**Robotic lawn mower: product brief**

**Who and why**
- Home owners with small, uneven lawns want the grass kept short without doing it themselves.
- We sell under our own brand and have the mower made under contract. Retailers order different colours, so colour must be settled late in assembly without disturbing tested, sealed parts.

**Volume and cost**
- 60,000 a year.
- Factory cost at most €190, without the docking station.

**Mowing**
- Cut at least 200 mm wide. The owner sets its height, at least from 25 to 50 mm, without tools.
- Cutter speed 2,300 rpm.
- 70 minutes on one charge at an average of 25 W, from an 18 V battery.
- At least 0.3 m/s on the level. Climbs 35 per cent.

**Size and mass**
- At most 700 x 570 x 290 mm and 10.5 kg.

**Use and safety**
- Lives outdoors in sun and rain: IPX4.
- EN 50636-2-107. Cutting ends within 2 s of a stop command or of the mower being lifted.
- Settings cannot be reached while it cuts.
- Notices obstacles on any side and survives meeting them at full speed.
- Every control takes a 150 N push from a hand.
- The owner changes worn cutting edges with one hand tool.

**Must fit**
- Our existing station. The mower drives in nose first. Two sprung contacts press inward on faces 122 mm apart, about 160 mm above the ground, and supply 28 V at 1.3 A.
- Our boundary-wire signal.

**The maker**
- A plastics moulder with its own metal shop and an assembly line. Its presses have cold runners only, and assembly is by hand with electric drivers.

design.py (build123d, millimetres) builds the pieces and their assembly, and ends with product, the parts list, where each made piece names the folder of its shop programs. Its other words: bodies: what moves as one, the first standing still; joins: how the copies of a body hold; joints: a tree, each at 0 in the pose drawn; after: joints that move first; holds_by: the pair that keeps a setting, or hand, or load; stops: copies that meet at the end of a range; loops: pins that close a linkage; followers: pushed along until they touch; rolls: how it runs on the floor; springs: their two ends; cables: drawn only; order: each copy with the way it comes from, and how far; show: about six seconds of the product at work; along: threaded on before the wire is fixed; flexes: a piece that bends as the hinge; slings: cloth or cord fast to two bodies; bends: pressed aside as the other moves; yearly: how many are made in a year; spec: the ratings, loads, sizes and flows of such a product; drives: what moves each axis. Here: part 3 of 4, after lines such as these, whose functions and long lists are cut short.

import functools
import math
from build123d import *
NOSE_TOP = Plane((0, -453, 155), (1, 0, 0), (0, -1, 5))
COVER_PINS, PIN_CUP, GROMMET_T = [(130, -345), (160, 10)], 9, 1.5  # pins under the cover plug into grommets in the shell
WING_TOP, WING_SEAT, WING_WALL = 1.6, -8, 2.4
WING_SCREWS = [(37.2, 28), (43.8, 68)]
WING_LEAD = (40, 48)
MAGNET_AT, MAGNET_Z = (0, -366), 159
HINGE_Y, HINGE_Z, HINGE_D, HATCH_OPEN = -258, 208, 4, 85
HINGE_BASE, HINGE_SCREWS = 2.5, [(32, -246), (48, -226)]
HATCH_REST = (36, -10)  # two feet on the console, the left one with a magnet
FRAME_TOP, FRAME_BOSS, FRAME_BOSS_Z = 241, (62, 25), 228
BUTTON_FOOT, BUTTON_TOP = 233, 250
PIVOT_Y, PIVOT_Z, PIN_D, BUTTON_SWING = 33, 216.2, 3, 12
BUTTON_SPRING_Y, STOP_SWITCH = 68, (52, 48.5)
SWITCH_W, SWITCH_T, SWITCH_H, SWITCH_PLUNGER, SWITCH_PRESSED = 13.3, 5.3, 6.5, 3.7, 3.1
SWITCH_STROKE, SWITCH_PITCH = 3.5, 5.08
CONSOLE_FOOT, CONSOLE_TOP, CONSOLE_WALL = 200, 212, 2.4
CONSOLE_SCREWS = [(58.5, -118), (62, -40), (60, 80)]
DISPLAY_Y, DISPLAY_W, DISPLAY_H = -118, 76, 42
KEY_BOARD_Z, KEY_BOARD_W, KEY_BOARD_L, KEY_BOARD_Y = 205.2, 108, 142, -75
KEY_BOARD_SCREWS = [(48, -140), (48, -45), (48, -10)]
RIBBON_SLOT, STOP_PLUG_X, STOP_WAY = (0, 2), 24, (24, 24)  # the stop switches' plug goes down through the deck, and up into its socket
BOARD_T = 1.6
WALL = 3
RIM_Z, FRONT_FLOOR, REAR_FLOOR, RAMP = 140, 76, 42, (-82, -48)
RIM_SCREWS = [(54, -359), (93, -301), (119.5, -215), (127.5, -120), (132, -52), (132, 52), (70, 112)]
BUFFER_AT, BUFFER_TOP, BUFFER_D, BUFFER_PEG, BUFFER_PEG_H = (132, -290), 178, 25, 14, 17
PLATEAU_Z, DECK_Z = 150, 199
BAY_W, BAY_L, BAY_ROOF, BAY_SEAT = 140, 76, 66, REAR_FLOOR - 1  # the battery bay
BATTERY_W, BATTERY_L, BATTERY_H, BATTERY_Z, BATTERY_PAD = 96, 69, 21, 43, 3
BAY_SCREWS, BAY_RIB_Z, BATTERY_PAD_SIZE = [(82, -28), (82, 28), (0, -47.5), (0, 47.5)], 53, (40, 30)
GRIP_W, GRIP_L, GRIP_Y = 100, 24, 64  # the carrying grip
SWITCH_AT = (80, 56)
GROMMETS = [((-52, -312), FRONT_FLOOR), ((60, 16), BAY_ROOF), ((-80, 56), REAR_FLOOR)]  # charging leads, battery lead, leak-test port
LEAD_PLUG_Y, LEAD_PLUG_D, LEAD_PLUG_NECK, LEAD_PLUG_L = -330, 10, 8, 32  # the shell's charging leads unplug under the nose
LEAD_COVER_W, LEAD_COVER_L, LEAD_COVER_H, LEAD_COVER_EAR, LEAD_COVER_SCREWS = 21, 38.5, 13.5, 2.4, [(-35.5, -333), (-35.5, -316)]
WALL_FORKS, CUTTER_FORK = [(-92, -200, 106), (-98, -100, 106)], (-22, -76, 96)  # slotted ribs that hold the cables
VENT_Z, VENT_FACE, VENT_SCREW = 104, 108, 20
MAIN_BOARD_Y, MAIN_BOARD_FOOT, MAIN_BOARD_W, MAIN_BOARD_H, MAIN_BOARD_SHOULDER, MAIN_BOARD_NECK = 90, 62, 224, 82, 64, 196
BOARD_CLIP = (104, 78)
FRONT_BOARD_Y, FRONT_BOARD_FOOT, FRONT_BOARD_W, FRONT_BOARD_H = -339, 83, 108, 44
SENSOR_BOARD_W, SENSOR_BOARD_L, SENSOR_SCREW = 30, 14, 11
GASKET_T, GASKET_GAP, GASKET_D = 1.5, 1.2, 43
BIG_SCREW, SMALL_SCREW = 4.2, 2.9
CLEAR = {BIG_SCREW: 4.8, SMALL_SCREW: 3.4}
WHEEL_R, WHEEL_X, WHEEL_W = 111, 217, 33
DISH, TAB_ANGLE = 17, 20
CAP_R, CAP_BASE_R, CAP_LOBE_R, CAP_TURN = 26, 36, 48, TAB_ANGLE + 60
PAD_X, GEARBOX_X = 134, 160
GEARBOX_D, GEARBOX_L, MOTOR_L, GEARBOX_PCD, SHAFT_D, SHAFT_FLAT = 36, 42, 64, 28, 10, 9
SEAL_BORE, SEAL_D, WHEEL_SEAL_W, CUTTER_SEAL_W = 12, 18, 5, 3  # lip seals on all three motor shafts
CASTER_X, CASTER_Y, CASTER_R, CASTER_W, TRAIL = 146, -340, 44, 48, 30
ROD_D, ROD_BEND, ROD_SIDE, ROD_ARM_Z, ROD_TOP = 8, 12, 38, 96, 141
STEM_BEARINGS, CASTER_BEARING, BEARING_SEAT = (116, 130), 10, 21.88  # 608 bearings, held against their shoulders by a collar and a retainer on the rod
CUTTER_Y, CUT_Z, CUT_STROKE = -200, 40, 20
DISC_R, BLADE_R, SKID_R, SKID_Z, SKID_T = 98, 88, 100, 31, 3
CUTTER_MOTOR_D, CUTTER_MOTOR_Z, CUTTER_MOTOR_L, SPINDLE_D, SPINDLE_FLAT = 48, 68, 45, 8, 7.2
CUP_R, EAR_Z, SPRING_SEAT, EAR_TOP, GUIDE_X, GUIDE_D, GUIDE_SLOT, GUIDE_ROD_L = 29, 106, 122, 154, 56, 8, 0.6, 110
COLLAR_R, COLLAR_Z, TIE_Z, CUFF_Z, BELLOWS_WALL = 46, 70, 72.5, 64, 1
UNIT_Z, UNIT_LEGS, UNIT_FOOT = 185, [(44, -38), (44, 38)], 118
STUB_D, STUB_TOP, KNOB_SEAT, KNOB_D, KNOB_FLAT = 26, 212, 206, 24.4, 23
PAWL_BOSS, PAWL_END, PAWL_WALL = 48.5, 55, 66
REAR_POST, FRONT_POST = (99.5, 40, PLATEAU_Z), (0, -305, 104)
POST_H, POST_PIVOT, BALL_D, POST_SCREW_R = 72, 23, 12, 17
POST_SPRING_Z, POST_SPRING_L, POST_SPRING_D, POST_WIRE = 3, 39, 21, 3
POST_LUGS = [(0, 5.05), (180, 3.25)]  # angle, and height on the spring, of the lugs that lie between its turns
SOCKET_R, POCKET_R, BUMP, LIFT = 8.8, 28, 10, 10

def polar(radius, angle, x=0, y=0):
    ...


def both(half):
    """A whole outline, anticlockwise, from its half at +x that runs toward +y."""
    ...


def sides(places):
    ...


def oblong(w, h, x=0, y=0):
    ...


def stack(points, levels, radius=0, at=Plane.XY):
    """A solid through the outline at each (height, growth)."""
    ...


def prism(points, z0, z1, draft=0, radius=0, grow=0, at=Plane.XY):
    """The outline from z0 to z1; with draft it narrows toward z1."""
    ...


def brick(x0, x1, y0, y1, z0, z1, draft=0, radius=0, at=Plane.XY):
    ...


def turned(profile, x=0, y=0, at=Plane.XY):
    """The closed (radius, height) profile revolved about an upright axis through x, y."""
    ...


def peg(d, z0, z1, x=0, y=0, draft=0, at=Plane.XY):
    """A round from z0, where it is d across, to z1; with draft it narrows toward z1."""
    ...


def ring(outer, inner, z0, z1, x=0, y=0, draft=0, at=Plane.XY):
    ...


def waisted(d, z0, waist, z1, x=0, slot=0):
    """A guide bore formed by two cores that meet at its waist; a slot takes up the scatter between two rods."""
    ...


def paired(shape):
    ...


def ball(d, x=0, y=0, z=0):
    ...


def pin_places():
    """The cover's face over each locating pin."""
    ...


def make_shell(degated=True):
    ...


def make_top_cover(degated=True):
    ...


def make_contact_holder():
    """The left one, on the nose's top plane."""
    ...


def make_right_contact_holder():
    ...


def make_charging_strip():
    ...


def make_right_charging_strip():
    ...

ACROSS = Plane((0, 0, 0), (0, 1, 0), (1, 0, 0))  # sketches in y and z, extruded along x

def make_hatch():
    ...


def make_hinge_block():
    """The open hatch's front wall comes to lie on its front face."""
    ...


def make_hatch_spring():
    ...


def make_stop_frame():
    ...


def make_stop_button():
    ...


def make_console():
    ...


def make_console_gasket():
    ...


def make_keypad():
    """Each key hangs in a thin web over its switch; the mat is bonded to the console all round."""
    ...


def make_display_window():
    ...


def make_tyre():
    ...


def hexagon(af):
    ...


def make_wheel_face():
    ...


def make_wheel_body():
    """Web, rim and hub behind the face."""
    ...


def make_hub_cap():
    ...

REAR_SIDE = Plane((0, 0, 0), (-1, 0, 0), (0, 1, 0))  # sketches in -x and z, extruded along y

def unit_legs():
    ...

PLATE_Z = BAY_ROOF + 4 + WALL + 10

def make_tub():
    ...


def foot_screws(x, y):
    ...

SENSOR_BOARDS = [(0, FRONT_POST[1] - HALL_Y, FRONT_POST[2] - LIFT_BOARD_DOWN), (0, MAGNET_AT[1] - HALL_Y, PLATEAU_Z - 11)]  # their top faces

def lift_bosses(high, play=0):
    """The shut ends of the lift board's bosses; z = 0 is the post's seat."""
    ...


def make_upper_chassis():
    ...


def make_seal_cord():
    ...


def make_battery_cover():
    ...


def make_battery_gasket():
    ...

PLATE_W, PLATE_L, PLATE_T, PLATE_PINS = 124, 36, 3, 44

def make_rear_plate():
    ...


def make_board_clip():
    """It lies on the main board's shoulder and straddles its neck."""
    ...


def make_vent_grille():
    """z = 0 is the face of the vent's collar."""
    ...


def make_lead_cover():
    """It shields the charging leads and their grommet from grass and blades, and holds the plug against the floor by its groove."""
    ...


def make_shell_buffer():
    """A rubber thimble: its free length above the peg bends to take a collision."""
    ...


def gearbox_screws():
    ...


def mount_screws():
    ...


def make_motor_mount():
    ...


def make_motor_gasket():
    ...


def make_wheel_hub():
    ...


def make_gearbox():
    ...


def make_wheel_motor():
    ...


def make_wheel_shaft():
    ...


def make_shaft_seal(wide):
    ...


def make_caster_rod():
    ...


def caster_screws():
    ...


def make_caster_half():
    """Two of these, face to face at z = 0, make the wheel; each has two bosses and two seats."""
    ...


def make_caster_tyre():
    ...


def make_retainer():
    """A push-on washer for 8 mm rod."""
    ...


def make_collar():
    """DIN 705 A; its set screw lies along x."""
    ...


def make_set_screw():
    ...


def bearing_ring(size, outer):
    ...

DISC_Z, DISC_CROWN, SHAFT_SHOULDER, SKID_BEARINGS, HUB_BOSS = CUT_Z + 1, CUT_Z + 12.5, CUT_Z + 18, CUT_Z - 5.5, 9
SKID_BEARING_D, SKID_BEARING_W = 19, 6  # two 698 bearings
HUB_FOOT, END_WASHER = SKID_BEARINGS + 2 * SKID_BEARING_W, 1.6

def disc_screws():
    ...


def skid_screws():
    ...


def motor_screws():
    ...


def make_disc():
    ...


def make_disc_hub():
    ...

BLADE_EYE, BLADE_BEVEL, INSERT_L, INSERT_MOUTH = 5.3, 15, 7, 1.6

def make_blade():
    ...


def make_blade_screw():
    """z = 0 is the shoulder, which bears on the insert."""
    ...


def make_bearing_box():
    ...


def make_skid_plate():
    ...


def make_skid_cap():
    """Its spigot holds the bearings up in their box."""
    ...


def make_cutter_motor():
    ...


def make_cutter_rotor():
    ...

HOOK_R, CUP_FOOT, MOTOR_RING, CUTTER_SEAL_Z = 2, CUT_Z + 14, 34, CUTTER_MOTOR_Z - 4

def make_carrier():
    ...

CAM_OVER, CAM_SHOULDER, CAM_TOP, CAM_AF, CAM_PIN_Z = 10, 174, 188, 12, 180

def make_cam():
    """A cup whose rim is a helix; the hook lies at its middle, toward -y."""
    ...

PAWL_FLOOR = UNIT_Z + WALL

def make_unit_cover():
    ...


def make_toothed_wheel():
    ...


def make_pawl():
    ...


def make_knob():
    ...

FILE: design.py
def rubber_wall(line, thick):
    """A revolved wall of even thickness on the right-hand side of a (radius, height) line, as it runs."""
    points = [Vector(*p) for p in line]
    normals = [Vector(b.Y - a.Y, a.X - b.X).normalized() for a, b in zip(points, points[1:])]
    far = [p + (m + n) * (thick / max(1 + m.dot(n), 0.7)) for p, m, n in zip(points, normals[:1] + normals, normals + normals[-1:])]
    return turned([(round(p.X, 2), round(p.Y, 2)) for p in points + far[::-1]])


def make_bellows():
    """One fold, which rolls between the carrier and the tub's collar and so stays clear of the disc."""
    cuff, wall, low = CUP_R - 0.5, COLLAR_R - 3.4, COLLAR_Z - 0.2
    middle, r = (cuff + 1 + wall) / 2, (wall - cuff - 1) / 2
    fold = [polar(r, 180 - 30 * k, middle, FRONT_FLOOR + 1) for k in range(7)]
    with BuildPart() as bellows:
        add(rubber_wall([(cuff, CUFF_Z), (cuff, CUFF_Z + 7), *fold, (wall + 0.2, low), (COLLAR_R, low), (COLLAR_R, FRONT_FLOOR)], BELLOWS_WALL))
        add(ring(2 * COLLAR_R + 5.4, 2 * COLLAR_R + 1, COLLAR_Z, TIE_Z))  # the upper tie lies on this
    return bellows.part


def band(inner):
    """A cable tie drawn shut."""
    with BuildPart() as tie:
        add([ring(inner + 2, inner, 0, 3.4), brick(inner / 2 + 0.2, inner / 2 + 4, -2.4, 2.4, 0, 3.4)])
    return tie.part


# ---------------------------------------------------------------- ball posts (z = 0 is their seat on the chassis)
SPIGOT_D = POST_SPRING_D - 2 * POST_WIRE + 0.24  # the spring is screwed onto it
POST_CAP = POST_SPRING_Z + POST_SPRING_L
SLEEVE_TOP, STEM_FOOT, LIFT_MAGNET_L = POST_CAP + 11, 11, 10
SPRING_ENDS = [Pos(0, 0, POST_SPRING_Z), Pos(0, 0, POST_CAP) * Rot(180, 0, 0)]


def spigot_lugs(end):
    """Two short threads on the spigot at the spring's lower (0) or upper (1) end."""
    r = SPIGOT_D / 2
    return [SPRING_ENDS[end] * Rot(0, 0, angle) * stack(oblong(4, 2, 0, z), [(r - 0.5, 0.2), (r + 0.55, -0.55)], at=ACROSS) for angle, z in POST_LUGS]


def make_post_foot():
    with BuildPart() as foot:
        add([peg(43, 0, POST_SPRING_Z, draft=2), peg(SPIGOT_D, 1, POST_SPRING_Z + 7), *spigot_lugs(0)])
        add([peg(10, 0, 20, draft=-1), *[peg(CLEAR[BIG_SCREW], -1, 4, x, y) for x, y in foot_screws(0, 0)], *lift_bosses(POST_SPRING_Z, 0.5)], mode=Mode.SUBTRACT)
    return foot.part


def post_core():
    return turned([(0, POST_CAP - 7), (4.6, POST_CAP - 7), (3, POST_H - 15), (1.5, POST_H - 12), (1.3, POST_H + 2), (0, POST_H + 2)])


def make_ball_post():
    with BuildPart() as post:
        add(turned([(0, POST_CAP - 7), (SPIGOT_D / 2, POST_CAP - 7), (SPIGOT_D / 2, POST_CAP), (11, POST_CAP), (11, POST_CAP + 2.6), (6.5, POST_CAP + 3), (5.6, POST_H - 13), (3.4, POST_H - 9), (3.4, POST_H), (0, POST_H)]))
        add([ball(BALL_D, z=POST_H), *spigot_lugs(1)])
        add(post_core(), mode=Mode.SUBTRACT)
    return post.part


def make_lift_sleeve():
    with BuildPart() as sleeve:
        add(turned([(0, POST_CAP - 7), (SPIGOT_D / 2, POST_CAP - 7), (SPIGOT_D / 2, POST_CAP), (11, POST_CAP), (11, POST_CAP + 2.6), (6.8, POST_CAP + 2.6), (6.6, SLEEVE_TOP), (0, SLEEVE_TOP)]))
        add(spigot_lugs(1))
        add(waisted(8.3, POST_CAP - 7, POST_CAP, SLEEVE_TOP), mode=Mode.SUBTRACT)
    return sleeve.part


CLIP_Z = POST_CAP - 7 - LIFT - 0.7


def make_lift_stem():
    with BuildPart() as stem:
        add(turned([(0, STEM_FOOT + LIFT_MAGNET_L), (3, STEM_FOOT + LIFT_MAGNET_L), (3, STEM_FOOT), (4, STEM_FOOT), (4, CLIP_Z - 0.05), (3, CLIP_Z - 0.05), (3, CLIP_Z + 0.7), (4, CLIP_Z + 0.7), (4, SLEEVE_TOP),
                    (6.5, SLEEVE_TOP), (6.5, SLEEVE_TOP + 2), (4, SLEEVE_TOP + 2), (4, SLEEVE_TOP + 6), (6.5, SLEEVE_TOP + 6), (6.5, SLEEVE_TOP + 7.5), (3.4, POST_H - 9), (3.4, POST_H), (0, POST_H)]))
        add(ball(BALL_D, z=POST_H))
        for wide, z0, z1 in ((3.6, CLIP_Z + 2, SLEEVE_TOP + 1), (3.2, SLEEVE_TOP + 5.3, POST_H - 6), (5, POST_H - 3.4, POST_H + 3.4)):  # cored out to a web
            add([brick(-wide / 2, wide / 2, z0, z1, s, 8 * s, -1, 0.8, REAR_SIDE) for s in (1, -1)], mode=Mode.SUBTRACT)
    return stem.part


def make_ball_socket():
    """z = 0 is the middle of the ball."""
    with BuildPart() as socket:
        add(turned([(0, 8.5), (SOCKET_R - 0.05, 8.5), (SOCKET_R + 0.15, -6), (7.4, -6), (5.2, -3.6), (5.2, 0), (0, 0)]))
        add([ball(BALL_D + 0.1), turned([(3.4, 8.5), (5.4, 6), (6.6, 4.8), (6.8, 8.5)])], mode=Mode.SUBTRACT)
    return socket.part


def make_socket_ring():
    """A push-in retaining ring; z = 0 is its flat side."""
    with BuildPart() as retainer:
        add(turned([(7.2, -0.3), (8.1, -0.3), (8.7, -0.95), (8.9, -0.7), (8.2, 0), (7.2, 0)]))
    return retainer.part


def make_gaiter():
    """It falls away from the stem, and its collar is stretched into the stem's groove."""
    r, z = POCKET_R + 4.1, PLATEAU_Z - FRONT_POST[2]
    with BuildPart() as gaiter:
        add(rubber_wall([(r, z), (r, z + 7.4), (r - 1, z + 8.6), (r - 4.5, z + 8.6), (r - 7, z + 4), (r - 11.5, z + 4), (r - 14, z + 10), (r - 18, z + 10.6), (5.6, z + 11.4)], 1.4))
        add(ring(12.6, 7.4, SLEEVE_TOP + 2, SLEEVE_TOP + 6))
    return gaiter.part


def coil(outer, wire, long):
    with BuildPart() as spring:
        add(ring(outer, outer - 2 * wire, 0, long))
    return spring.part


# ---------------------------------------------------------------- boards
def board_outline(name):
    return {"main": both([(MAIN_BOARD_W / 2, 0), (MAIN_BOARD_W / 2, MAIN_BOARD_SHOULDER), (MAIN_BOARD_NECK / 2, MAIN_BOARD_SHOULDER), (MAIN_BOARD_NECK / 2, MAIN_BOARD_H)]),
            "front": oblong(FRONT_BOARD_W, FRONT_BOARD_H, 0, FRONT_BOARD_H / 2), "sensor": oblong(SENSOR_BOARD_W, SENSOR_BOARD_L),
            "keypad": oblong(KEY_BOARD_W, KEY_BOARD_L + 16, 0, KEY_BOARD_Y + 8)}[name]


BOARD_HOLES = {"main": [], "front": [], "sensor": sides([(SENSOR_SCREW, 0)]), "keypad": sides(KEY_BOARD_SCREWS)}
BOARD_R, BOARD_HOLE = 1, 3.2


def bare_board(name):
    with BuildPart() as board:
        add(prism(board_outline(name), 0, BOARD_T, radius=BOARD_R))
        for x, y in BOARD_HOLES[name]:
            add(peg(BOARD_HOLE, -1, 3, x, y), mode=Mode.SUBTRACT)
    return board.part


def make_main_board():
    with BuildPart() as board:
        add(bare_board("main"))
        for _, x, y, kind in PLUGS.values():
            ways, pitch = PLUG_KINDS[kind]
            if kind.startswith("Power"):
                add([peg(1.7, -1, 3, x + pitch * (k - (ways - 1) / 2), y) for k in range(ways)], mode=Mode.SUBTRACT)
    return board.part


def make_front_board():
    return bare_board("front")


def make_sensor_board():
    return bare_board("sensor")


def make_keypad_board():
    return bare_board("keypad")


# ---------------------------------------------------------------- bought parts, to their catalogue sizes
def tapping_screw(d, long):
    r, high = round(d * 0.95, 2), round(d * 0.83, 2)
    with BuildPart() as screw:
        add(turned([(0, -long), (d * 0.1, -long), (d / 2, d * 0.8 - long), (d / 2, 0), (r, 0), (r, high * 0.58), (r * 0.65, high), (0, high)]))
        add(prism(hexagon(d * 0.7), high * 0.4, high + 1), mode=Mode.SUBTRACT)
    return screw.part


def machine_screw(d, long, head, high):
    with BuildPart() as screw:
        add(turned([(0, -long), (d * 0.39, -long), (d / 2, d * 0.12 - long), (d / 2, 0), (head / 2, 0), (head / 2, high * 0.42), (head * 0.28, high), (0, high)]))
        add(prism(hexagon(d * 0.62), high * 0.4, high + 1), mode=Mode.SUBTRACT)
    return screw.part


def plain_ring(outer, inner, high):
    with BuildPart() as part:
        with BuildSketch():
            Circle(outer / 2)
            if inner:
                Circle(inner / 2, mode=Mode.SUBTRACT)
        extrude(amount=high)
    return part.part


def dowel(d, long):
    with BuildPart() as pin:
        add(peg(d, 0, long))
        chamfer(pin.edges().filter_by(GeomType.CIRCLE), d / 10)
    return pin.part


def knurled_pin(d, long):
    """The knurl at its far end stands 0.1 proud."""
    with BuildPart() as pin:
        add(turned([(0, 0), (d / 2 - 0.3, 0), (d / 2 - 0.02, 0.5), (d / 2 - 0.02, long - 3.6), (d / 2 + 0.1, long - 3.2), (d / 2 + 0.1, long), (0, long)]))
    return pin.part


def make_lock_nut():
    with BuildPart() as nut:
        add([prism(hexagon(13), 0, 6.8), peg(12.2, 6.8, 9.2, draft=20)])
        add(peg(8, -1, 10), mode=Mode.SUBTRACT)
    return nut.part


def make_e_clip():
    with BuildPart() as clip:
        add(ring(12, 6, 0, 0.7))
        add(brick(0, 7, -2.55, 2.55, -1, 1), mode=Mode.SUBTRACT)
    return clip.part


def o_ring(bore):
    with BuildPart() as seal:
        Torus(bore / 2 + 1, 1)
    return seal.part


def make_cover_grommet():
    """z = 0 is the top of the floor that it sits in."""
    t = GROMMET_T
    with BuildPart() as grommet:
        add(turned([(2, t - 0.3), (2.3, t), (4, t), (4.5, t - 0.5), (4.5, 0), (3, 0), (3, -t), (4.5, -t), (4.5, 0.5 - 2 * t), (4, -2 * t), (2.3, -2 * t), (2, 0.3 - 2 * t)][::-1]))
    return grommet.part


def make_charging_plug():
    """Plug and socket, mated."""
    r = LEAD_PLUG_D / 2
    with BuildPart() as plug:
        add(turned([(0, 0), (r - 1, 0), (r, 1), (r, 7.6), (LEAD_PLUG_NECK / 2, 7.6), (LEAD_PLUG_NECK / 2, 10.1), (r, 10.1), (r, 14), (r - 0.6, 14.5), (r + 0.6, 15), (r + 0.6, 22), (r - 0.4, 23), (r - 1, LEAD_PLUG_L), (0, LEAD_PLUG_L)]))
    return plug.part


def block(w, l, h, radius=1):
    with BuildPart() as part:
        with BuildSketch():
            RectangleRounded(w, l, radius)
        extrude(amount=h)
    return part.part


def make_grommet(lead=0, places=()):
    """Its lips close round the leads; with none it is a blind plug."""
    with BuildPart() as grommet:
        add(turned([(0, -2), (7.2, -2), (8, -1.2), (8, 0), (6, 0), (6, WALL), (6.8, WALL), (6.8, WALL + 0.6), (5.6, WALL + 3), (0, WALL + 3)]))
        add([peg(8, 0, WALL + 3), *[peg(lead, -2, 0, x) for x in places]], mode=Mode.SUBTRACT)
    return grommet.part


def make_blade_insert():
    with BuildPart() as insert:
        add(ring(5.6, 4, -INSERT_L, 0))
        add(peg(4.2, -INSERT_MOUTH, 0), mode=Mode.SUBTRACT)  # room for the run-out of the screw's thread
    return insert.part


def make_main_switch():
    with BuildPart() as switch:
        add([prism(oblong(21, 15), 0, 2, radius=1), prism(oblong(19, 12.7), -11, 0), *[brick(x - 0.4, x + 0.4, -2.4, 2.4, -17.1, -11) for x in (-3.5, 3.5)]])
        add(prism([(-8.3, 1), (8.3, 1), (8.3, 5.1), (0, 3), (-8.3, 2.1)], -5, 5, at=Plane.XZ))
        add(paired(prism([(9.4, -3.05), (10.1, -3.05), (9.4, -8)][::-1], -2.8, 2.8, at=Plane.XZ)))  # snap wedges
    return switch.part


def make_stop_switch():
    """It stands on z = 0 with its plunger over the origin."""
    with BuildPart() as switch:
        add([prism(oblong(SWITCH_W, SWITCH_T, 1.5), 0, SWITCH_H), *[brick(1.25 + x, 1.75 + x, -0.6, 0.6, -3.5, 0) for x in (-SWITCH_PITCH, 0, SWITCH_PITCH)]])
        add(peg(1.7, 0.6, SWITCH_H), mode=Mode.SUBTRACT)
    return switch.part


def make_stop_plunger():
    top = SWITCH_H + SWITCH_PLUNGER
    with BuildPart() as plunger:
        add(turned([(0, SWITCH_STROKE + 0.7), (0.8, SWITCH_STROKE + 0.7), (0.8, top - 0.3), (0.5, top), (0, top)]))
    return plunger.part


def make_battery():
    """Five 18650 cells side by side in a shrink sleeve."""
    with BuildPart() as battery:
        with BuildSketch(Plane.XZ):
            with Locations((0, BATTERY_H / 2)):
                SlotOverall(BATTERY_W, BATTERY_H)
        extrude(amount=BATTERY_L / 2, both=True)
    return battery.part


def make_display():
    with BuildPart() as display:
        add(prism(oblong(DISPLAY_W, DISPLAY_H), 0, 4))
        add(prism(oblong(DISPLAY_W - 8, DISPLAY_H - 8), 3.8, 4), mode=Mode.SUBTRACT)
    return display.part


def plug_size(ways, pitch):
    """Width, depth and height when mated: JST XH at 2.5 mm, VH at 3.96."""
    return (pitch * ways + 2.4, 5.8, 9.8) if pitch == 2.5 else (pitch * ways, 8.5, 16.5)


def make_plug(ways, pitch):
    """A keyed plug in its upright header, which stands on z = 0."""
    wide, deep, high = plug_size(ways, pitch)
    with BuildPart() as plug:
        add([prism(oblong(wide, deep), 0, high - 2.8), prism(oblong(wide - 1, deep - 1.6), high - 2.8, high - 0.8), prism(oblong(wide - 0.2, deep - 0.6), high - 0.8, high)])
        add([brick(s * (wide / 2 - 3), s * (wide / 2 - 2), deep / 2 - 0.8, deep, 3, high - 2.8) for s in (1, -1)], mode=Mode.SUBTRACT)  # the keyways
        add([prism(oblong(1.6, 1.6, pitch * (k - (ways - 1) / 2)), high - 1.8, high) for k in range(ways)], mode=Mode.SUBTRACT)
    return plug.part


# ---------------------------------------------------------------- places
FLIP = Rot(180, 0, 0)
AXLES = [Pos(0, 0, WHEEL_R) * ACROSS.location, Rot(0, 0, 180) * Pos(0, 0, WHEEL_R) * ACROSS.location]  # left, right
WHEELS = [axle * Pos(0, 0, WHEEL_X) for axle in AXLES]
STEMS = [Pos(x, CASTER_Y) for x in (CASTER_X, -CASTER_X)]
CASTERS = [stem * Pos(0, TRAIL, CASTER_R) * ACROSS.location for stem in STEMS]
CASTER_SIDES = [caster * turn for caster in CASTERS for turn in (Rot(0, 0, 0), Rot(0, 0, 90) * Rot(0, 180, 0))]
CUTTER = Pos(0, CUTTER_Y)
POSTS = [Pos(*at) for at in sides([REAR_POST, FRONT_POST])]
NOSE = NOSE_TOP.location
BOARDS = {"main": Pos(0, MAIN_BOARD_Y, MAIN_BOARD_FOOT) * Rot(90, 0, 0), "front": Pos(0, FRONT_BOARD_Y - BOARD_T, FRONT_BOARD_FOOT) * Rot(0, 0, 180) * Rot(90, 0, 0), "keypad": Pos(0, 0, KEY_BOARD_Z)}
SENSORS = [Pos(x, y, z - BOARD_T) for x, y, z in SENSOR_BOARDS]
STOP_SWITCHES = [Pos(x, y, CONSOLE_TOP) * Rot(0, 0, 180 * (x < 0)) for x, y in sides([STOP_SWITCH])]
PLUG_KINDS = {"Signal plug 8": (8, 2.5), "Signal plug 7": (7, 2.5), "Signal plug 6": (6, 2.5), "Signal plug 4": (4, 2.5), "Signal plug 3": (3, 2.5), "Signal plug 2": (2, 2.5), "Power plug 3": (3, 3.96), "Power plug 2": (2, 3.96)}  # ways and pitch
PLUGS = {  # board, x, y, kind; only the three motors, which are wired alike, share the 8-way plug
    "left": ("main", 45, 72, "Signal plug 8"), "cutter": ("main", 16, 72, "Signal plug 8"), "right": ("main", -45, 72, "Signal plug 8"), "keypad": ("main", -17.25, 72, "Signal plug 7"),
    "front": ("main", -71, 72, "Signal plug 6"), "battery": ("main", 68, 72, "Power plug 3"), "switch": ("main", 86, 72, "Power plug 2"), "charge": ("main", -90, 72, "Signal plug 2"),
    "main at front": ("front", 39, 33, "Signal plug 6"), "collision": ("front", -42, 33, "Signal plug 3"), "lift": ("front", -34, 13, "Signal plug 3"), "main at keypad": ("keypad", -1.25, RIBBON_SLOT[1], "Signal plug 7"),
    "stop": ("keypad", STOP_PLUG_X, RIBBON_SLOT[1], "Signal plug 4")}
PLUG_PLACES = {name: BOARDS[board] * (Pos(x, y) * FLIP if board == "keypad" else Pos(x, y, BOARD_T)) for name, (board, x, y, _) in PLUGS.items()}
PLUG_COPIES = {name: f"{kind}-{[n for n in PLUGS if PLUGS[n][3] == kind].index(name) + 1}" for name, (*_, kind) in PLUGS.items()}
SENSOR_PADS_Y = 4
SEAL_WASHER = 0.8  # as squeezed
GROMMET_PLACES, LEAD_X = [Pos(*at, z) for at, z in GROMMETS], 1.5
FERRITES = [(s * 36, 32, WHEEL_R) for s in (1, -1)]
GUIDE_SPRING_L, PAWL_SPRING_L = UNIT_Z - SPRING_SEAT, PAWL_WALL - PAWL_END
BUTTON_SPRING_L = BUTTON_TOP - 2.2 - CONSOLE_TOP
GUIDE_SPRING, PAWL_SPRING, BUTTON_SPRING = (14.8, 0.9), (6.5, 0.6), (10, 0.8)  # outside and wire
HINGE_PIN_L, PIVOT_PIN_L, CAM_PIN_L = 46, 55, 18
HINGE = Pos(0, HINGE_Y, HINGE_Z)
BATTERY_PLUG, BATTERY_PLUG_SIZE = (GROMMETS[1][0][0], -4, BATTERY_Z + BATTERY_H / 2), (12, 20, 5.4)
CHARGING_PLUG = Pos(GROMMETS[0][0][0], LEAD_PLUG_Y, FRONT_FLOOR - LEAD_PLUG_D / 2) * Rot(90, 0, 0)


def spots(places, z, turn=Rot(0, 0, 0), on=Pos(0, 0, 0)):
    return [on * Pos(x, y, z) * turn for x, y in places]


BIG_SCREWS = {
    "rim": spots(sides(RIM_SCREWS), RIM_Z + WALL),
    "left mount": spots(mount_screws(), PAD_X + WALL, on=AXLES[0]),
    "right mount": spots(mount_screws(), PAD_X + WALL, on=AXLES[1]),
    "unit": spots(unit_legs(), UNIT_FOOT + WALL),
    "knob": spots([(0, CUTTER_Y)], STUB_TOP + 2.4),
    "lead": spots(LEAD_COVER_SCREWS, FRONT_FLOOR - LEAD_COVER_EAR, FLIP),
    "plate": spots([(0, GRIP_Y)], PLATE_Z + PLATE_T),
    "clips": spots(sides([BOARD_CLIP]), MAIN_BOARD_FOOT + MAIN_BOARD_SHOULDER + WALL),
    "feet": [at for post in POSTS for at in spots(foot_screws(0, 0), POST_SPRING_Z, on=post)],
    "disc": spots(disc_screws(), DISC_CROWN - WALL - 1, FLIP, CUTTER),
    "battery": spots(sides(BAY_SCREWS), BAY_SEAT - WALL, FLIP)}
SMALL_SCREWS = {
    **{f"caster {k + 1}": spots(caster_screws()[2:], 2.4, on=side) for k, side in enumerate(CASTER_SIDES)},
    "pawl": spots([(0, PAWL_BOSS)], PAWL_FLOOR + 4.5, on=CUTTER),
    "sensors": [at for sensor in SENSORS for at in spots(BOARD_HOLES["sensor"], 0, FLIP, sensor)],
    "keypad": spots(BOARD_HOLES["keypad"], KEY_BOARD_Z + BOARD_T),
    "frame": spots(sides([FRAME_BOSS]), FRAME_BOSS_Z - CONSOLE_WALL - SEAL_WASHER, FLIP),
    "console": spots(sides(CONSOLE_SCREWS), DECK_Z - WALL, FLIP),
    "hinge": spots(sides(HINGE_SCREWS), DECK_Z + HINGE_BASE),
    "vent": spots([(-VENT_SCREW, VENT_Z), (VENT_SCREW, VENT_Z)], VENT_FACE + 2, on=REAR_SIDE.location),
    "contacts": spots(sides(WING_SCREWS), WING_SEAT - WING_WALL, FLIP, NOSE),
    "magnet": spots([MAGNET_AT], MAGNET_Z - 3, FLIP)}
SKID_SCREWS = spots(skid_screws(), SKID_Z - 1.8, FLIP, CUTTER)  # longer, as they pass through the cap and the plate
MOTOR_SCREWS = {
    "left": spots(gearbox_screws(), GEARBOX_X + WALL, on=AXLES[0]),
    "right": spots(gearbox_screws(), GEARBOX_X + WALL, on=AXLES[1]),
    "cutter": spots(motor_screws(), CUTTER_MOTOR_Z - WALL, FLIP, CUTTER)}
BEARINGS = [stem * Pos(0, 0, z) for stem in STEMS for z in STEM_BEARINGS] + [side * Pos(0, 0, CASTER_BEARING) for side in CASTER_SIDES]
COLLARS = [stem * Pos(0, 0, STEM_BEARINGS[0] - ROD_D) * Rot(0, 0, 180) for stem in STEMS] + [side * Pos(0, 0, CASTER_BEARING + 7) for side in CASTER_SIDES[::2]]
RETAINERS = [stem * Pos(0, 0, STEM_BEARINGS[1] + 7) for stem in STEMS] + [side * Pos(0, 0, CASTER_BEARING + 7) for side in CASTER_SIDES[1::2]]
BLADES = [CUTTER * Rot(0, 0, 90 + 120 * k) * Pos(BLADE_R, 0) for k in range(3)]


def plugs(kind):
    return copies(make_plug(*PLUG_KINDS[kind]), [PLUG_PLACES[name] for name in PLUGS if PLUGS[name][3] == kind])


def copies(part, places):
    """Places are a list, or lists by name."""
    return [place * part for place in (sum(places.values(), []) if isinstance(places, dict) else places)]


if __name__ == "__main__":
    assembly = Compound(children=[
        Location() * make_tub(),  # Tub-1
        Location() * make_upper_chassis(),  # Upper chassis-1
        Location() * make_seal_cord(),  # Seal cord-1
        Location() * make_shell(),  # Shell-1
        Location() * make_top_cover(),  # Top cover-1
        NOSE * make_contact_holder(),  # Left contact holder-1
        NOSE * make_right_contact_holder(),  # Right contact holder-1
        NOSE * make_charging_strip(),  # Left charging strip-1
        NOSE * make_right_charging_strip(),  # Right charging strip-1
        Pos(*MAGNET_AT, MAGNET_Z - 3) * plain_ring(12, 4, 3),  # Nose magnet-1
        *copies(make_ball_socket(), [post * Pos(0, 0, POST_H) for post in POSTS]),  # Ball socket
        *copies(make_socket_ring(), [post * Pos(0, 0, POST_H - 6) for post in POSTS]),  # Socket ring
        *copies(make_cover_grommet(), [Pos(x, y, z - PIN_CUP) for x, y, z in pin_places()]),  # Cover grommet
        *copies(make_post_foot(), POSTS),  # Post foot
        *copies(coil(POST_SPRING_D, POST_WIRE, POST_SPRING_L), [post * Pos(0, 0, POST_SPRING_Z) for post in POSTS]),  # Post spring
        *copies(make_ball_post(), POSTS[:2]),  # Ball post
        POSTS[2] * make_lift_sleeve(),  # Lift sleeve-1
        POSTS[2] * make_lift_stem(),  # Lift stem-1
        POSTS[2] * Pos(0, 0, CLIP_Z) * make_e_clip(),  # Stem clip-1
        POSTS[2] * Pos(0, 0, STEM_FOOT) * plain_ring(6, 0, LIFT_MAGNET_L),  # Lift magnet-1
        POSTS[2] * make_gaiter(),  # Gaiter-1
        Pos(*FRONT_POST[:2], PLATEAU_Z + 1.6) * band(2 * POCKET_R + 10.8),  # Gaiter tie-1
        *copies(make_shell_buffer(), spots(sides([BUFFER_AT]), RIM_Z + 3)),  # Shell buffer
        Location() * make_hatch(),  # Hatch-1
        Pos(*HATCH_REST, CONSOLE_TOP + 0.2) * plain_ring(6, 0, 3),  # Hatch magnet-1
        Location() * make_hinge_block(),  # Hinge block-1
        HINGE * make_hatch_spring(),  # Hatch spring-1
        HINGE * Pos(-HINGE_PIN_L / 2, 0) * ACROSS.location * knurled_pin(HINGE_D, HINGE_PIN_L),  # Hinge pin-1
        Location() * make_console(),  # Console-1
        Pos(0, 0, DECK_Z) * make_console_gasket(),  # Console gasket-1
        Pos(0, 0, KEY_BOARD_Z + BOARD_T) * make_keypad(),  # Keypad-1
        Pos(0, DISPLAY_Y, KEY_BOARD_Z + BOARD_T) * make_display(),  # Display-1
        Pos(0, DISPLAY_Y, CONSOLE_TOP - 0.8) * make_display_window(),  # Display window-1
        Location() * make_stop_frame(),  # Stop frame-1
        *copies(plain_ring(6, SMALL_SCREW, SEAL_WASHER), spots(sides([FRAME_BOSS]), FRAME_BOSS_Z - CONSOLE_WALL, FLIP)),  # Sealing washer
        Location() * make_stop_button(),  # Stop button-1
        Pos(-PIVOT_PIN_L / 2, PIVOT_Y, PIVOT_Z) * ACROSS.location * knurled_pin(PIN_D, PIVOT_PIN_L),  # Button pin-1
        Pos(0, BUTTON_SPRING_Y, CONSOLE_TOP) * coil(*BUTTON_SPRING, BUTTON_SPRING_L),  # Button spring-1
        *copies(make_stop_switch(), STOP_SWITCHES),  # Stop switch
        *copies(make_stop_plunger(), STOP_SWITCHES),  # Stop switch plunger
        *copies(make_gearbox(), AXLES),  # Wheel gearbox
        *copies(make_wheel_motor(), AXLES),  # Wheel motor
        *copies(make_wheel_shaft(), AXLES),  # Wheel shaft
        *copies(make_motor_mount(), AXLES),  # Motor mount
        *copies(make_motor_gasket(), [axle * Pos(0, 0, PAD_X - GASKET_GAP) for axle in AXLES]),  # Motor gasket
        *copies(make_shaft_seal(WHEEL_SEAL_W), [axle * Pos(0, 0, GEARBOX_X + WALL + 3) for axle in AXLES]),  # Shaft seal
        *copies(make_wheel_hub(), AXLES),  # Wheel hub
        *copies(make_wheel_body(), WHEELS),  # Wheel body
        *copies(make_wheel_face(), WHEELS),  # Wheel face
        *copies(make_tyre(), WHEELS),  # Tyre
        *copies(plain_ring(24, 8.4, 2), [wheel * Pos(0, 0, -DISH) for wheel in WHEELS]),  # Wheel washer
        *copies(make_lock_nut(), [wheel * Pos(0, 0, 2 - DISH) for wheel in WHEELS]),  # Wheel nut
        *copies(make_hub_cap(), [wheel * Rot(0, 0, CAP_TURN) for wheel in WHEELS]),  # Hub cap
        *copies(make_caster_rod(), STEMS),  # Caster rod
        *copies(make_caster_half(), CASTER_SIDES),  # Caster wheel half
        *copies(make_caster_tyre(), CASTERS),  # Caster tyre
        *copies(bearing_ring(608, False), BEARINGS),  # Caster bearing inner
        *copies(bearing_ring(608, True), BEARINGS),  # Caster bearing outer
        *copies(plain_ring(12, 8.2, STEM_BEARINGS[1] - STEM_BEARINGS[0] - 7), [stem * Pos(0, 0, STEM_BEARINGS[0] + 7) for stem in STEMS]),  # Caster spacer
        *copies(make_retainer(), RETAINERS),  # Caster retainer
        *copies(make_collar(), COLLARS),  # Caster collar
        *copies(make_set_screw(), [collar * Pos(ROD_D, 0, ROD_D / 2) * Rot(0, 90, 0) for collar in COLLARS]),  # Set screw, thread lock
        *copies(dowel(GUIDE_D, GUIDE_ROD_L), spots(sides([(GUIDE_X, CUTTER_Y)]), FRONT_FLOOR + WALL)),  # Guide rod
        *copies(coil(*GUIDE_SPRING, GUIDE_SPRING_L), spots(sides([(GUIDE_X, CUTTER_Y)]), SPRING_SEAT)),  # Carrier spring
        CUTTER * make_carrier(),  # Motor carrier-1
        CUTTER * make_cam(),  # Height cam-1
        CUTTER * make_unit_cover(),  # Height unit cover-1
        CUTTER * make_toothed_wheel(),  # Toothed wheel-1
        CUTTER * Pos(0, CAM_PIN_L / 2, CAM_PIN_Z) * Rot(90, 0, 0) * knurled_pin(PIN_D, CAM_PIN_L),  # Cam pin-1
        CUTTER * make_pawl(),  # Detent pawl-1
        CUTTER * Pos(0, PAWL_END, PAWL_FLOOR + 1.9) * REAR_SIDE.location * coil(*PAWL_SPRING, PAWL_SPRING_L),  # Pawl spring-1
        CUTTER * Pos(0, PAWL_BOSS, PAWL_FLOOR + 4) * plain_ring(7, 3.2, 0.5),  # Pawl washer-1
        CUTTER * make_knob(),  # Height knob-1
        CUTTER * Pos(0, 0, DECK_Z + 1.4) * o_ring(STUB_D),  # Knob O-ring-1
        CUTTER * make_bellows(),  # Bellows-1
        CUTTER * Pos(0, 0, TIE_Z) * band(2 * (COLLAR_R + BELLOWS_WALL) - 0.3),  # Upper bellows tie-1
        CUTTER * Pos(0, 0, CUFF_Z + 1) * band(2 * (CUP_R - 0.5 + BELLOWS_WALL) - 0.3),  # Lower bellows tie-1

        CUTTER * make_cutter_motor(),  # Cutter motor-1
        CUTTER * Pos(0, 0, CUTTER_MOTOR_Z - 0.75) * o_ring(MOTOR_RING),  # Motor O-ring-1
        CUTTER * Pos(0, 0, CUTTER_SEAL_Z) * FLIP * make_shaft_seal(CUTTER_SEAL_W),  # Spindle seal-1
        CUTTER * make_cutter_rotor(),  # Cutter rotor-1
        CUTTER * make_disc_hub(),  # Disc hub-1
        CUTTER * make_disc(),  # Cutting disc-1
        *copies(make_blade_insert(), [blade * Pos(0, 0, DISC_Z) * FLIP for blade in BLADES]),  # Blade insert
        *copies(make_blade(), [blade * Pos(0, 0, CUT_Z) for blade in BLADES]),  # Blade
        *copies(make_blade_screw(), [blade * Pos(0, 0, DISC_Z) for blade in BLADES]),  # Blade screw
        CUTTER * make_bearing_box(),  # Skid bearing box-1
        *copies(bearing_ring(698, False), [CUTTER * Pos(0, 0, SKID_BEARINGS + z) for z in (0, SKID_BEARING_W)]),  # Skid bearing inner
        *copies(bearing_ring(698, True), [CUTTER * Pos(0, 0, SKID_BEARINGS + z) for z in (0, SKID_BEARING_W)]),  # Skid bearing outer
        CUTTER * Pos(0, 0, SKID_BEARINGS - END_WASHER) * plain_ring(12, 4.3, END_WASHER),  # Shaft washer-1
        CUTTER * Pos(0, 0, SKID_BEARINGS - END_WASHER) * FLIP * machine_screw(4, 10, 7.6, 2.2),  # Shaft screw, thread lock-1
        CUTTER * Pos(0, 0, SKID_Z) * make_skid_plate(),  # Skid plate-1
        CUTTER * make_skid_cap(),  # Skid cap-1
        Pos(0, 0, BATTERY_Z) * make_battery(),  # Battery-1
        Pos(0, 0, BAY_ROOF - BATTERY_PAD) * block(*BATTERY_PAD_SIZE, BATTERY_PAD),  # Battery pad-1
        Pos(*BATTERY_PLUG) * Pos(0, 0, -BATTERY_PLUG_SIZE[2] / 2) * block(*BATTERY_PLUG_SIZE),  # Battery plug-1
        CHARGING_PLUG * make_charging_plug(),  # Charging plug-1
        Location() * make_lead_cover(),  # Lead cover-1
        Location() * make_battery_cover(),  # Battery cover-1
        Pos(0, 0, BAY_SEAT) * make_battery_gasket(),  # Battery gasket-1
        Pos(0, GRIP_Y, PLATE_Z) * make_rear_plate(),  # Rear plate-1
        Pos(0, VENT_FACE - 2, VENT_Z) * REAR_SIDE.location * plain_ring(20, 0, 2),  # Vent filter-1
        Pos(0, VENT_FACE, VENT_Z) * REAR_SIDE.location * make_vent_grille(),  # Vent grille-1
        Pos(*SWITCH_AT, REAR_FLOOR) * FLIP * make_main_switch(),  # Main switch-1
        GROMMET_PLACES[0] * make_grommet(2, (-LEAD_X, LEAD_X)),  # Charging lead grommet-1
        GROMMET_PLACES[1] * make_grommet(4, (0,)),  # Battery lead grommet-1
        GROMMET_PLACES[2] * make_grommet(),  # Service plug-1
        BOARDS["main"] * make_main_board(),  # Main board-1
        BOARDS["front"] * make_front_board(),  # Front board-1
        BOARDS["keypad"] * make_keypad_board(),  # Keypad board-1
        *copies(make_sensor_board(), SENSORS),  # Hall sensor board
        *plugs("Signal plug 8"),  # Signal plug 8
        *plugs("Signal plug 7"),  # Signal plug 7
        *plugs("Signal plug 6"),  # Signal plug 6
        *plugs("Signal plug 4"),  # Signal plug 4
        *plugs("Signal plug 3"),  # Signal plug 3
        *plugs("Signal plug 2"),  # Signal plug 2
        *plugs("Power plug 3"),  # Power plug 3
        *plugs("Power plug 2"),  # Power plug 2
        *copies(make_board_clip(), spots(sides([BOARD_CLIP]), MAIN_BOARD_FOOT + MAIN_BOARD_SHOULDER)),  # Board clip
        *copies(plain_ring(14, 6.4, 26), [Pos(x, y - 13, z) * REAR_SIDE.location for x, y, z in FERRITES]),  # Ferrite sleeve
        *copies(tapping_screw(BIG_SCREW, 13), BIG_SCREWS),  # Screw 4.2
        *copies(tapping_screw(SMALL_SCREW, 9.5), SMALL_SCREWS),  # Screw 2.9
        *copies(tapping_screw(SMALL_SCREW, 13), SKID_SCREWS),  # Skid screw
        *copies(machine_screw(3, 8, 5.6, 2.4), MOTOR_SCREWS),  # Motor screw
    ])


# ---------------------------------------------------------------- the product
def names(piece, *numbers):
    return [f"{piece}-{n}" for n in numbers]


def screws(piece, table, key):
    first = sum(len(table[k]) for k in list(table)[:list(table).index(key)]) + 1
    return names(piece, *range(first, first + len(table[key])))


def big(key):
    return screws("Screw 4.2", BIG_SCREWS, key)


def small(key):
    return screws("Screw 2.9", SMALL_SCREWS, key)


def metric(key):
    return screws("Motor screw", MOTOR_SCREWS, key)


def bearing(kind, *numbers):
    return names(f"{kind} bearing inner", *numbers) + names(f"{kind} bearing outer", *numbers)


def point(place, *at):
    return [round(v, 2) for v in (place * Pos(*at)).position]


def put(what, way=None, travel=30, **more):
    return {"put": what if isinstance(what, list) else [what], **({"from": list(way), "travel": travel} if way else {}), **more}


def made(folder, material, finish, **more):
    return {"folder": folder, "material": material, "finish": finish, **more}


def unit(name, material, finish, grams, **more):
    return {"bought": name, "material": material, "finish": finish, "grams": grams, **more}


def tapped(d, pitch, places, z0, z1):
    return [{"male": False, "d": d, "pitch": pitch, "from": [round(x, 3), round(y, 3), z0], "to": [round(x, 3), round(y, 3), z1]} for x, y in places]


def cable(d, finish, *route):
    """route: (point, direction) on the frame, or (body, point, direction)."""
    return {"d": d, "finish": finish, "through": [[step[0] if len(step) == 3 else "frame", list(step[-2]), list(step[-1])] for step in route]}


def plug_end(name, leaving=False, x=0):
    place = PLUG_PLACES[name]
    way = (place * Pos(0, 0, 1)).position - place.position
    return point(place, x, 0, plug_size(*PLUG_KINDS[PLUGS[name][3]])[2]), [round(v) for v in (way if leaving else -way)]


def plugs_on(board):
    return [PLUG_COPIES[name] for name in PLUGS if PLUGS[name][0] == board]


def wheel_lead(k):
    s, (x, y, z) = 1 - 2 * k, FERRITES[k]
    return cable(5, "black rubber", ((s * (GEARBOX_X - GEARBOX_L - MOTOR_L - 2), 0, WHEEL_R), (-s, 0, 0)), ((x, y - 15, z), BACK), ((x, y + 13, z), BACK), plug_end(SIDE[k]))


def charging_leads(s):
    """From a strip to the plug under the nose; from there up through the grommet and along the right wall."""
    (x, y), z = GROMMETS[0]
    x, lift, colour = x + s * LEAD_X, s * LEAD_X, "red rubber" if s > 0 else "black rubber"
    return [cable(2, colour, ("shell", point(NOSE, s * WING_LEAD[0], WING_LEAD[1], WING_SEAT), DOWN), ("shell", point(NOSE, s * WING_LEAD[0], WING_LEAD[1] - 2, WING_SEAT - 10), DOWN),
                  ((s * 26 - 10, -402, 100), (-1 - s, 0, -2)), (point(CHARGING_PLUG, lift, 0, LEAD_PLUG_L), BACK)),
            cable(2, colour, (point(CHARGING_PLUG, lift, 0, 0), BACK), ((x, y - 7, z - 9.4), BACK), ((x, y, z - 2), UP), ((x, y, z + 6), UP), ((-70, -284, 98 + lift), (-2, 3, 0)), ((-88, -240, 102 + lift), BACK),
                  *[((fx + s, fy, fz + 1.1), BACK) for fx, fy, fz in WALL_FORKS], ((-92 + s, -20, 134 + lift), BACK), plug_end("charge", x=s * 1.25))]


def hall_leads(k, plug, z, *way):
    """Supply, signal and ground, one over the other; a loop beside the well at height z lets the lid be laid aside."""
    loop = [((84, -236, z), BACK), ((84, -200, z), BACK), ((91, -193, z), LEFT), ((98, -200, z), FRONT), ((97, -238, z), FRONT), ((76, -284, z), (-2, -3, 0))]
    return [cable(1.1, colour, (point(SENSORS[k], 3.6 * n, SENSOR_PADS_Y, 0), DOWN), *[((x, y, h + 1.3 * n), to) for (x, y, h), to in (*way, *loop)], plug_end(plug, x=2.5 * n))
            for n, colour in ((-1, "red rubber"), (0, "white rubber"), (1, "black rubber"))]


def switch_lead(s):
    x, y = SWITCH_AT
    return cable(2, "red rubber", ((x + s * 3.5, y, REAR_FLOOR + 17.1), UP), ((x + 5 + s * 1.98, y + 2, 120), UP), plug_end("switch", x=s * 1.98))


def stop_lead(side, s):
    """From one of a stop switch's outer terminals, under the console and down through the deck to its plug."""
    (x, y), low, pin = STOP_WAY, DECK_Z + 4.4, 2.5 * side + 1.25 * s
    terminal, lane = side * (STOP_SWITCH[0] + 1.5) + s * SWITCH_PITCH, y + 14 + 0.8 * side * -s
    return cable(1.2, "white rubber", ((terminal, STOP_SWITCH[1], CONSOLE_TOP - 3.5), DOWN), ((side * 38, lane, low), (-side, 0, 0)), ((x + pin + 7 * side, lane, low), (-side, 0, 0)), ((x + pin, y + 6, low), FRONT),
                 ((x + pin, y, DECK_Z - 2), DOWN), ((x + pin, y - 11, DECK_Z - 12), FRONT), plug_end("stop", x=pin))


UP, DOWN, LEFT, RIGHT, BACK, FRONT = (0, 0, 1), (0, 0, -1), (1, 0, 0), (-1, 0, 0), (0, 1, 0), (0, -1, 0)
OUT = [LEFT, RIGHT]
SIDE = ["left", "right"]
NOSE_UP = tuple(round(v, 4) for v in NOSE_TOP.z_dir)
GREY, BLACK, RED = "#3b3d41 plastic", "black plastic", "#e2162b plastic"
GEARMOTOR = "brushless planetary gear motor 36 mm, 18 V, 139:1, 33 rpm, 2.5 N m, 0.9 A, with Hall sensors as encoder"
CUTTER_MOTOR = "brushless motor 48 mm, 18 V, 2300 rpm, 0.08 N m, 1.3 A, with sealed bearings and Hall sensors as encoder"
STOP_SWITCH_NAME = f"sealed long-stroke microswitch 13.3 x 6.5 x 5.3, 1 A, trips at 0.8 of {SWITCH_STROKE} mm, IP67"
CASTER_BEARING_NAME, SKID_BEARING_NAME = "sealed ball bearing 608-2RS, 8 x 22 x 7", "sealed ball bearing 698-2RS, 8 x 19 x 6"
TILT = round(math.degrees(math.asin(BUMP / (POST_H - POST_PIVOT))))
GROMMET_COPIES = ["Charging lead grommet-1", "Battery lead grommet-1", "Service plug-1"]


def collar_steps(n, way, travel):
    return [put(f"Caster collar-{n}", way, travel), put(f"Set screw, thread lock-{n}", tuple((COLLARS[n - 1] * Pos(1, 0, 0)).position - COLLARS[n - 1].position), 10)]


def caster_steps(k):
    a, b, n = 2 * k + 1, 2 * k + 2, k + 1
    return [put(bearing("Caster", a), DOWN, 20), put(f"Caster spacer-{n}", UP, 25), put(bearing("Caster", b), UP, 20),
            {"group": f"caster wheel {n}", "steps": [put(f"Caster wheel half-{a}"), put(bearing("Caster", 4 + a), LEFT, 20), put(f"Caster tyre-{n}", RIGHT, 45), put(f"Caster wheel half-{b}", RIGHT, 30),
                                                     put(bearing("Caster", 4 + b), RIGHT, 20), put(small(f"caster {a}"), LEFT), put(small(f"caster {b}"), RIGHT)]},
            {"group": f"caster {n}", "steps": [put(f"Caster rod-{n}"), *collar_steps(n + 2, RIGHT, 50), put(f"@caster wheel {n}", RIGHT, 50), put(f"Caster retainer-{n + 2}", RIGHT, 15), *collar_steps(n, UP, 40)]},
            put(f"@caster {n}", DOWN, 40), put(f"Caster retainer-{n}", UP, 15)]


def drive_steps(k):
    n, out, inward = k + 1, OUT[k], OUT[1 - k]
    return [{"group": f"drive {n}", "steps": [put(f"Motor mount-{n}"), put([f"Wheel gearbox-{n}", f"Wheel motor-{n}", f"Wheel shaft-{n}"], inward, 90), put(metric(SIDE[k]), out, 20),
                                              put(f"Shaft seal-{n}", out, 55), put(f"Motor gasket-{n}", inward, 90)]},
            put(f"@drive {n}", out, 95), put(big(f"{SIDE[k]} mount"), out, 20)]


def wheel_steps(k):
    n, out = k + 1, OUT[k]
    return [put(f"Wheel hub-{n}", out, 45), {"group": f"wheel {n}", "steps": [put(f"Wheel body-{n}"), put(f"Wheel face-{n}", out, 25), put(f"Tyre-{n}", out, 40)]},
            put(f"@wheel {n}", out, 40), put(f"Wheel washer-{n}", out, 20), put(f"Wheel nut-{n}", out, 20), put(f"Hub cap-{n}", out, 25)]


product = {
    "name": "Robotic lawn mower",
    "yearly": 60000,
    "pieces": {
        "Shell": made("shell", "ASA", GREY),
        "Top cover": made("top_cover", "ASA", RED),
        "Hatch": made("hatch", "PC", RED),
        "Hinge block": made("hinge_block", "zinc", "zinc"),
        "Hatch spring": made("hatch_spring", "stainless spring steel 301", "stainless steel"),
        "Stop frame": made("stop_frame", "ASA", GREY),
        "Stop button": made("stop_button", "ASA", "#f04a28 plastic"),
        "Console": made("console", "ASA", BLACK),
        "Console gasket": made("console_gasket", "foam", "black foam"),
        "Keypad": made("keypad", "rubber EPDM", "#8a8d92 rubber"),
        "Display window": made("display_window", "PC", "clear"),
        "Left contact holder": made("left_contact_holder", "ASA", GREY),
        "Right contact holder": made("right_contact_holder", "ASA", GREY),
        "Left charging strip": made("left_charging_strip", "phosphor bronze", "phosphor bronze"),
        "Right charging strip": made("right_charging_strip", "phosphor bronze", "phosphor bronze"),
        "Ball socket": made("ball_socket", "rubber EPDM", "black rubber"),
        "Post foot": made("post_foot", "acetal (POM)", BLACK),
        "Post spring": made("post_spring", "spring steel", "zinc steel"),
        "Ball post": made("ball_post", "acetal (POM)", BLACK),
        "Lift sleeve": made("lift_sleeve", "acetal (POM)", BLACK),
        "Lift stem": made("lift_stem", "PBT-GF30", BLACK),
        "Gaiter": made("gaiter", "rubber EPDM", "black rubber"),
        "Shell buffer": made("shell_buffer", "rubber EPDM", "black rubber"),
        "Tub": made("tub", "ASA", "#4a4c50 plastic"),
        "Upper chassis": made("upper_chassis", "ASA", "#4a4c50 plastic"),
        "Battery cover": made("battery_cover", "ASA", "#4a4c50 plastic"),
        "Battery gasket": made("battery_gasket", "foam", "black foam"),
        "Rear plate": made("rear_plate", "galvanised steel DX51D", "zinc steel"),
        "Vent grille": made("vent_grille", "PP", BLACK),
        "Lead cover": made("lead_cover", "PP", BLACK),
        "Board clip": made("board_clip", "acetal (POM)", "white plastic"),
        "Motor mount": made("motor_mount", "PA6-GF30", BLACK),
        "Motor gasket": made("motor_gasket", "rubber EPDM", "black rubber"),
        "Wheel hub": made("wheel_hub", "zinc", "zinc"),
        "Wheel body": made("wheel_body", "PP-GF30", BLACK),
        "Wheel face": made("wheel_face", "ASA", "#b9bdc6 plastic"),
        "Tyre": made("tyre", "TPE", "black rubber"),
        "Hub cap": made("hub_cap", "ASA", GREY),
        "Caster rod": made("caster_rod", "stainless steel 304", "stainless steel"),
        "Caster wheel half": made("caster_half", "PP-GF30", GREY),
        "Caster tyre": made("caster_tyre", "TPE", "black rubber"),
        "Carrier spring": made("carrier_spring", "stainless steel 304", "stainless steel"),
        "Pawl spring": made("pawl_spring", "stainless steel 304", "stainless steel"),
        "Button spring": made("button_spring", "stainless steel 304", "stainless steel"),
        "Motor carrier": made("carrier", "PA6-GF30", BLACK),
        "Height cam": made("cam", "acetal (POM)", "white plastic"),
        "Height unit cover": made("unit_cover", "PA6-GF30", BLACK),
        "Toothed wheel": made("toothed_wheel", "acetal (POM)", BLACK),
        "Detent pawl": made("pawl", "PA6", BLACK),
        "Height knob": made("knob", "ASA", "#f04a28 plastic"),
        "Bellows": made("bellows", "rubber EPDM", "black rubber"),
        "Disc hub": made("disc_hub", "zinc", "zinc"),
        "Cutting disc": made("disc", "PA6-GF30", BLACK),
        "Blade": made("blade", "stainless steel 420", "stainless steel"),
        "Blade screw": made("blade_screw", "cold-heading steel C10C", "zinc steel", threads=[{"male": True, "d": 4, "pitch": 0.7, "from": [0, 0, 0.7], "to": [0, 0, 6]}]),
        "Skid bearing box": made("bearing_box", "PA6-GF30", BLACK),
        "Skid plate": made("skid_plate", "aluminium 5052-H32", "aluminium"),
        "Skid cap": made("skid_cap", "PA6", BLACK),
        "Main board": made("main_board", "FR4", "green"),
        "Front board": made("front_board", "FR4", "green"),
        "Keypad board": made("keypad_board", "FR4", "green"),
        "Hall sensor board": made("sensor_board", "FR4", "green"),
        "Wheel gearbox": unit(GEARMOTOR, "steel and zinc", "steel", 220, threads=tapped(3, 0.5, gearbox_screws(), GEARBOX_X, GEARBOX_X - 8)),
        "Wheel motor": unit(GEARMOTOR, "zinc steel", "grey zinc steel", 270),
        "Wheel shaft": unit(GEARMOTOR, "steel C45", "steel", 50, threads=[{"male": True, "d": 8, "pitch": 1.25, "from": [0, 0, WHEEL_X - DISH], "to": [0, 0, WHEEL_X - DISH + 13.5]}]),
        "Cutter motor": unit(CUTTER_MOTOR, "steel and copper", "steel", 260, threads=tapped(3, 0.5, motor_screws(), CUTTER_MOTOR_Z, CUTTER_MOTOR_Z + 7)),
        "Cutter rotor": unit(CUTTER_MOTOR, "steel", "steel", 150, threads=tapped(4, 0.7, [(0, 0)], SKID_BEARINGS + 0.3, SKID_BEARINGS + 12)),
        "Battery": unit("lithium-ion battery pack 18 V 2.1 Ah, five 18650 cells, with protection board and thermistor", "lithium-ion cells", "#2c58b8 plastic", 270),
        "Display": unit("graphic LCD module 128 x 64, SPI, 3.3 V, 76 x 42", "glass", "#7d8c7c plastic", 24),
        "Main switch": unit("sealed rocker switch 21 x 15, cut-out 19.2 x 13, 1-pole, 10 A, IP65", "PA6", BLACK, 6),
        "Stop switch": unit(STOP_SWITCH_NAME, "pbt", BLACK, 0.6),
        "Stop switch plunger": unit(STOP_SWITCH_NAME, "pbt", "red plastic", 0.01),
        "Shaft seal": unit(f"rotary shaft seal {SEAL_BORE} x {SEAL_D} x {WHEEL_SEAL_W}, type AS, nbr", "rubber NBR", "black rubber", 1.8),
        "Spindle seal": unit(f"rotary shaft seal {SEAL_BORE} x {SEAL_D} x {CUTTER_SEAL_W}, without spring, nbr", "rubber NBR", "black rubber", 1),
        "Seal cord": unit("closed-cell EPDM foam seal cord 5 mm", "foam", "grey foam", 12),
        "Vent filter": unit("porous PTFE vent filter disc 20 x 2 with an adhesive rim", "PTFE", "white plastic", 0.5),
        "Charging lead grommet": unit("push-in rubber membrane grommet for a 12 mm hole, two leads, 3 mm panel", "rubber", "black rubber", 1, flexible=True),
        "Battery lead grommet": unit("push-in rubber membrane grommet for a 12 mm hole, one lead, 3 mm panel", "rubber", "black rubber", 1, flexible=True),
        "Service plug": unit("push-in rubber grommet, blind, for a 12 mm hole, 3 mm panel", "rubber", "black rubber", 1.1, flexible=True),
        **{kind: unit(f"keyed plug connector with its upright board header, {pitch} mm pitch, {ways}-way, {3 if pitch == 2.5 else 10} A", "PA6", "white plastic", round(0.05 * ways * pitch ** 2, 1)) for kind, (ways, pitch) in PLUG_KINDS.items()},
        "Ferrite sleeve": unit("split snap-on ferrite sleeve 14 x 6.4 x 26, its case gripping a 5 mm cable", "ferrite", "#303030 plastic", 15),
        "Nose magnet": unit("ring magnet 12 x 4 x 3, magnetised along, neodymium", "neodymium", "nickel", 2.3),
        "Lift magnet": {"bought": f"MAGNET 6x{LIFT_MAGNET_L}"},
        "Hatch magnet": {"bought": "MAGNET 6x3"},
        "Battery pad": unit("self-adhesive foam pad 40 x 30 x 3", "foam", "black foam", 0.4),
        "Battery plug": unit("keyed inline plug and socket, 3-way, 15 A", "PA6", "yellow plastic", 4),
        "Charging plug": unit("keyed inline plug and socket, 2-way, 4 A, 10 mm, with a mounting groove, IP67", "PA6", BLACK, 5),
        "Cover grommet": unit("rubber grommet for a 6 mm hole, 6 x 4, 1.5 mm panel", "rubber", "black rubber", 0.23, flexible=True),
        "Socket ring": unit("push-in toothed retaining ring for a 17.5 mm bore, stainless", "stainless spring steel 301", "stainless steel", 0.3),
        "Upper bellows tie": unit("cable tie 370 x 3.4, PA6", "PA6", BLACK, 1.3),
        "Gaiter tie": unit("cable tie 300 x 3.4, PA6", "PA6", BLACK, 1),
        "Lower bellows tie": unit("cable tie 250 x 3.4, PA6", "PA6", BLACK, 0.8),
        "Caster bearing inner": unit(CASTER_BEARING_NAME, "bearing steel 100Cr6", "steel", 3.5),
        "Caster bearing outer": unit(CASTER_BEARING_NAME, "bearing steel 100Cr6", "steel", 8.5),
        "Skid bearing inner": unit(SKID_BEARING_NAME, "bearing steel 100Cr6", "steel", 2.3),
        "Skid bearing outer": unit(SKID_BEARING_NAME, "bearing steel 100Cr6", "steel", 4.9),
        "Caster collar": unit("shaft collar DIN 705 A, 8 x 16 x 8, stainless", "stainless steel 304", "stainless steel", 9, threads=[{"male": False, "d": 4, "pitch": 0.7, "from": [ROD_D, 0, ROD_D / 2], "to": [ROD_D / 2, 0, ROD_D / 2]}]),
        "Set screw, thread lock": {"bought": "ISO4026 M4x4", "finish": "stainless steel"},
        "Caster retainer": unit("push-on retaining washer for 8 mm rod, stainless", "stainless spring steel 301", "stainless steel", 0.4),
        "Caster spacer": unit("aluminium spacer 12 x 8.2 x 7", "aluminium 6061-T6", "aluminium", 1.1),
        "Guide rod": {"bought": f"ISO2338 {GUIDE_D}x{GUIDE_ROD_L}"},
        **{piece: unit(f"pin {d} x {long}, one end knurled, stainless", "stainless steel 304", "stainless steel", round(0.0062 * d * d * long, 1))
           for piece, d, long in (("Hinge pin", HINGE_D, HINGE_PIN_L), ("Button pin", PIN_D, PIVOT_PIN_L), ("Cam pin", PIN_D, CAM_PIN_L))},
        "Stem clip": {"bought": "DIN6799 6"},
        "Knob O-ring": {"bought": f"ORING {STUB_D}x2"},
        "Motor O-ring": {"bought": f"ORING {MOTOR_RING}x2"},
        "Wheel washer": unit("large washer ISO 7093 M8, 8.4 x 24 x 2, stainless", "stainless steel 304", "stainless steel", 6),
        "Wheel nut": {"bought": "ISO7040 M8"},
        "Pawl washer": {"bought": "ISO7089 M3"},
        "Shaft washer": unit("heavy washer DIN 7349 M4, 4.3 x 12 x 1.6, stainless", "stainless steel 304", "stainless steel", 1.2),
        "Shaft screw, thread lock": {"bought": "ISO7380 M4x10"},
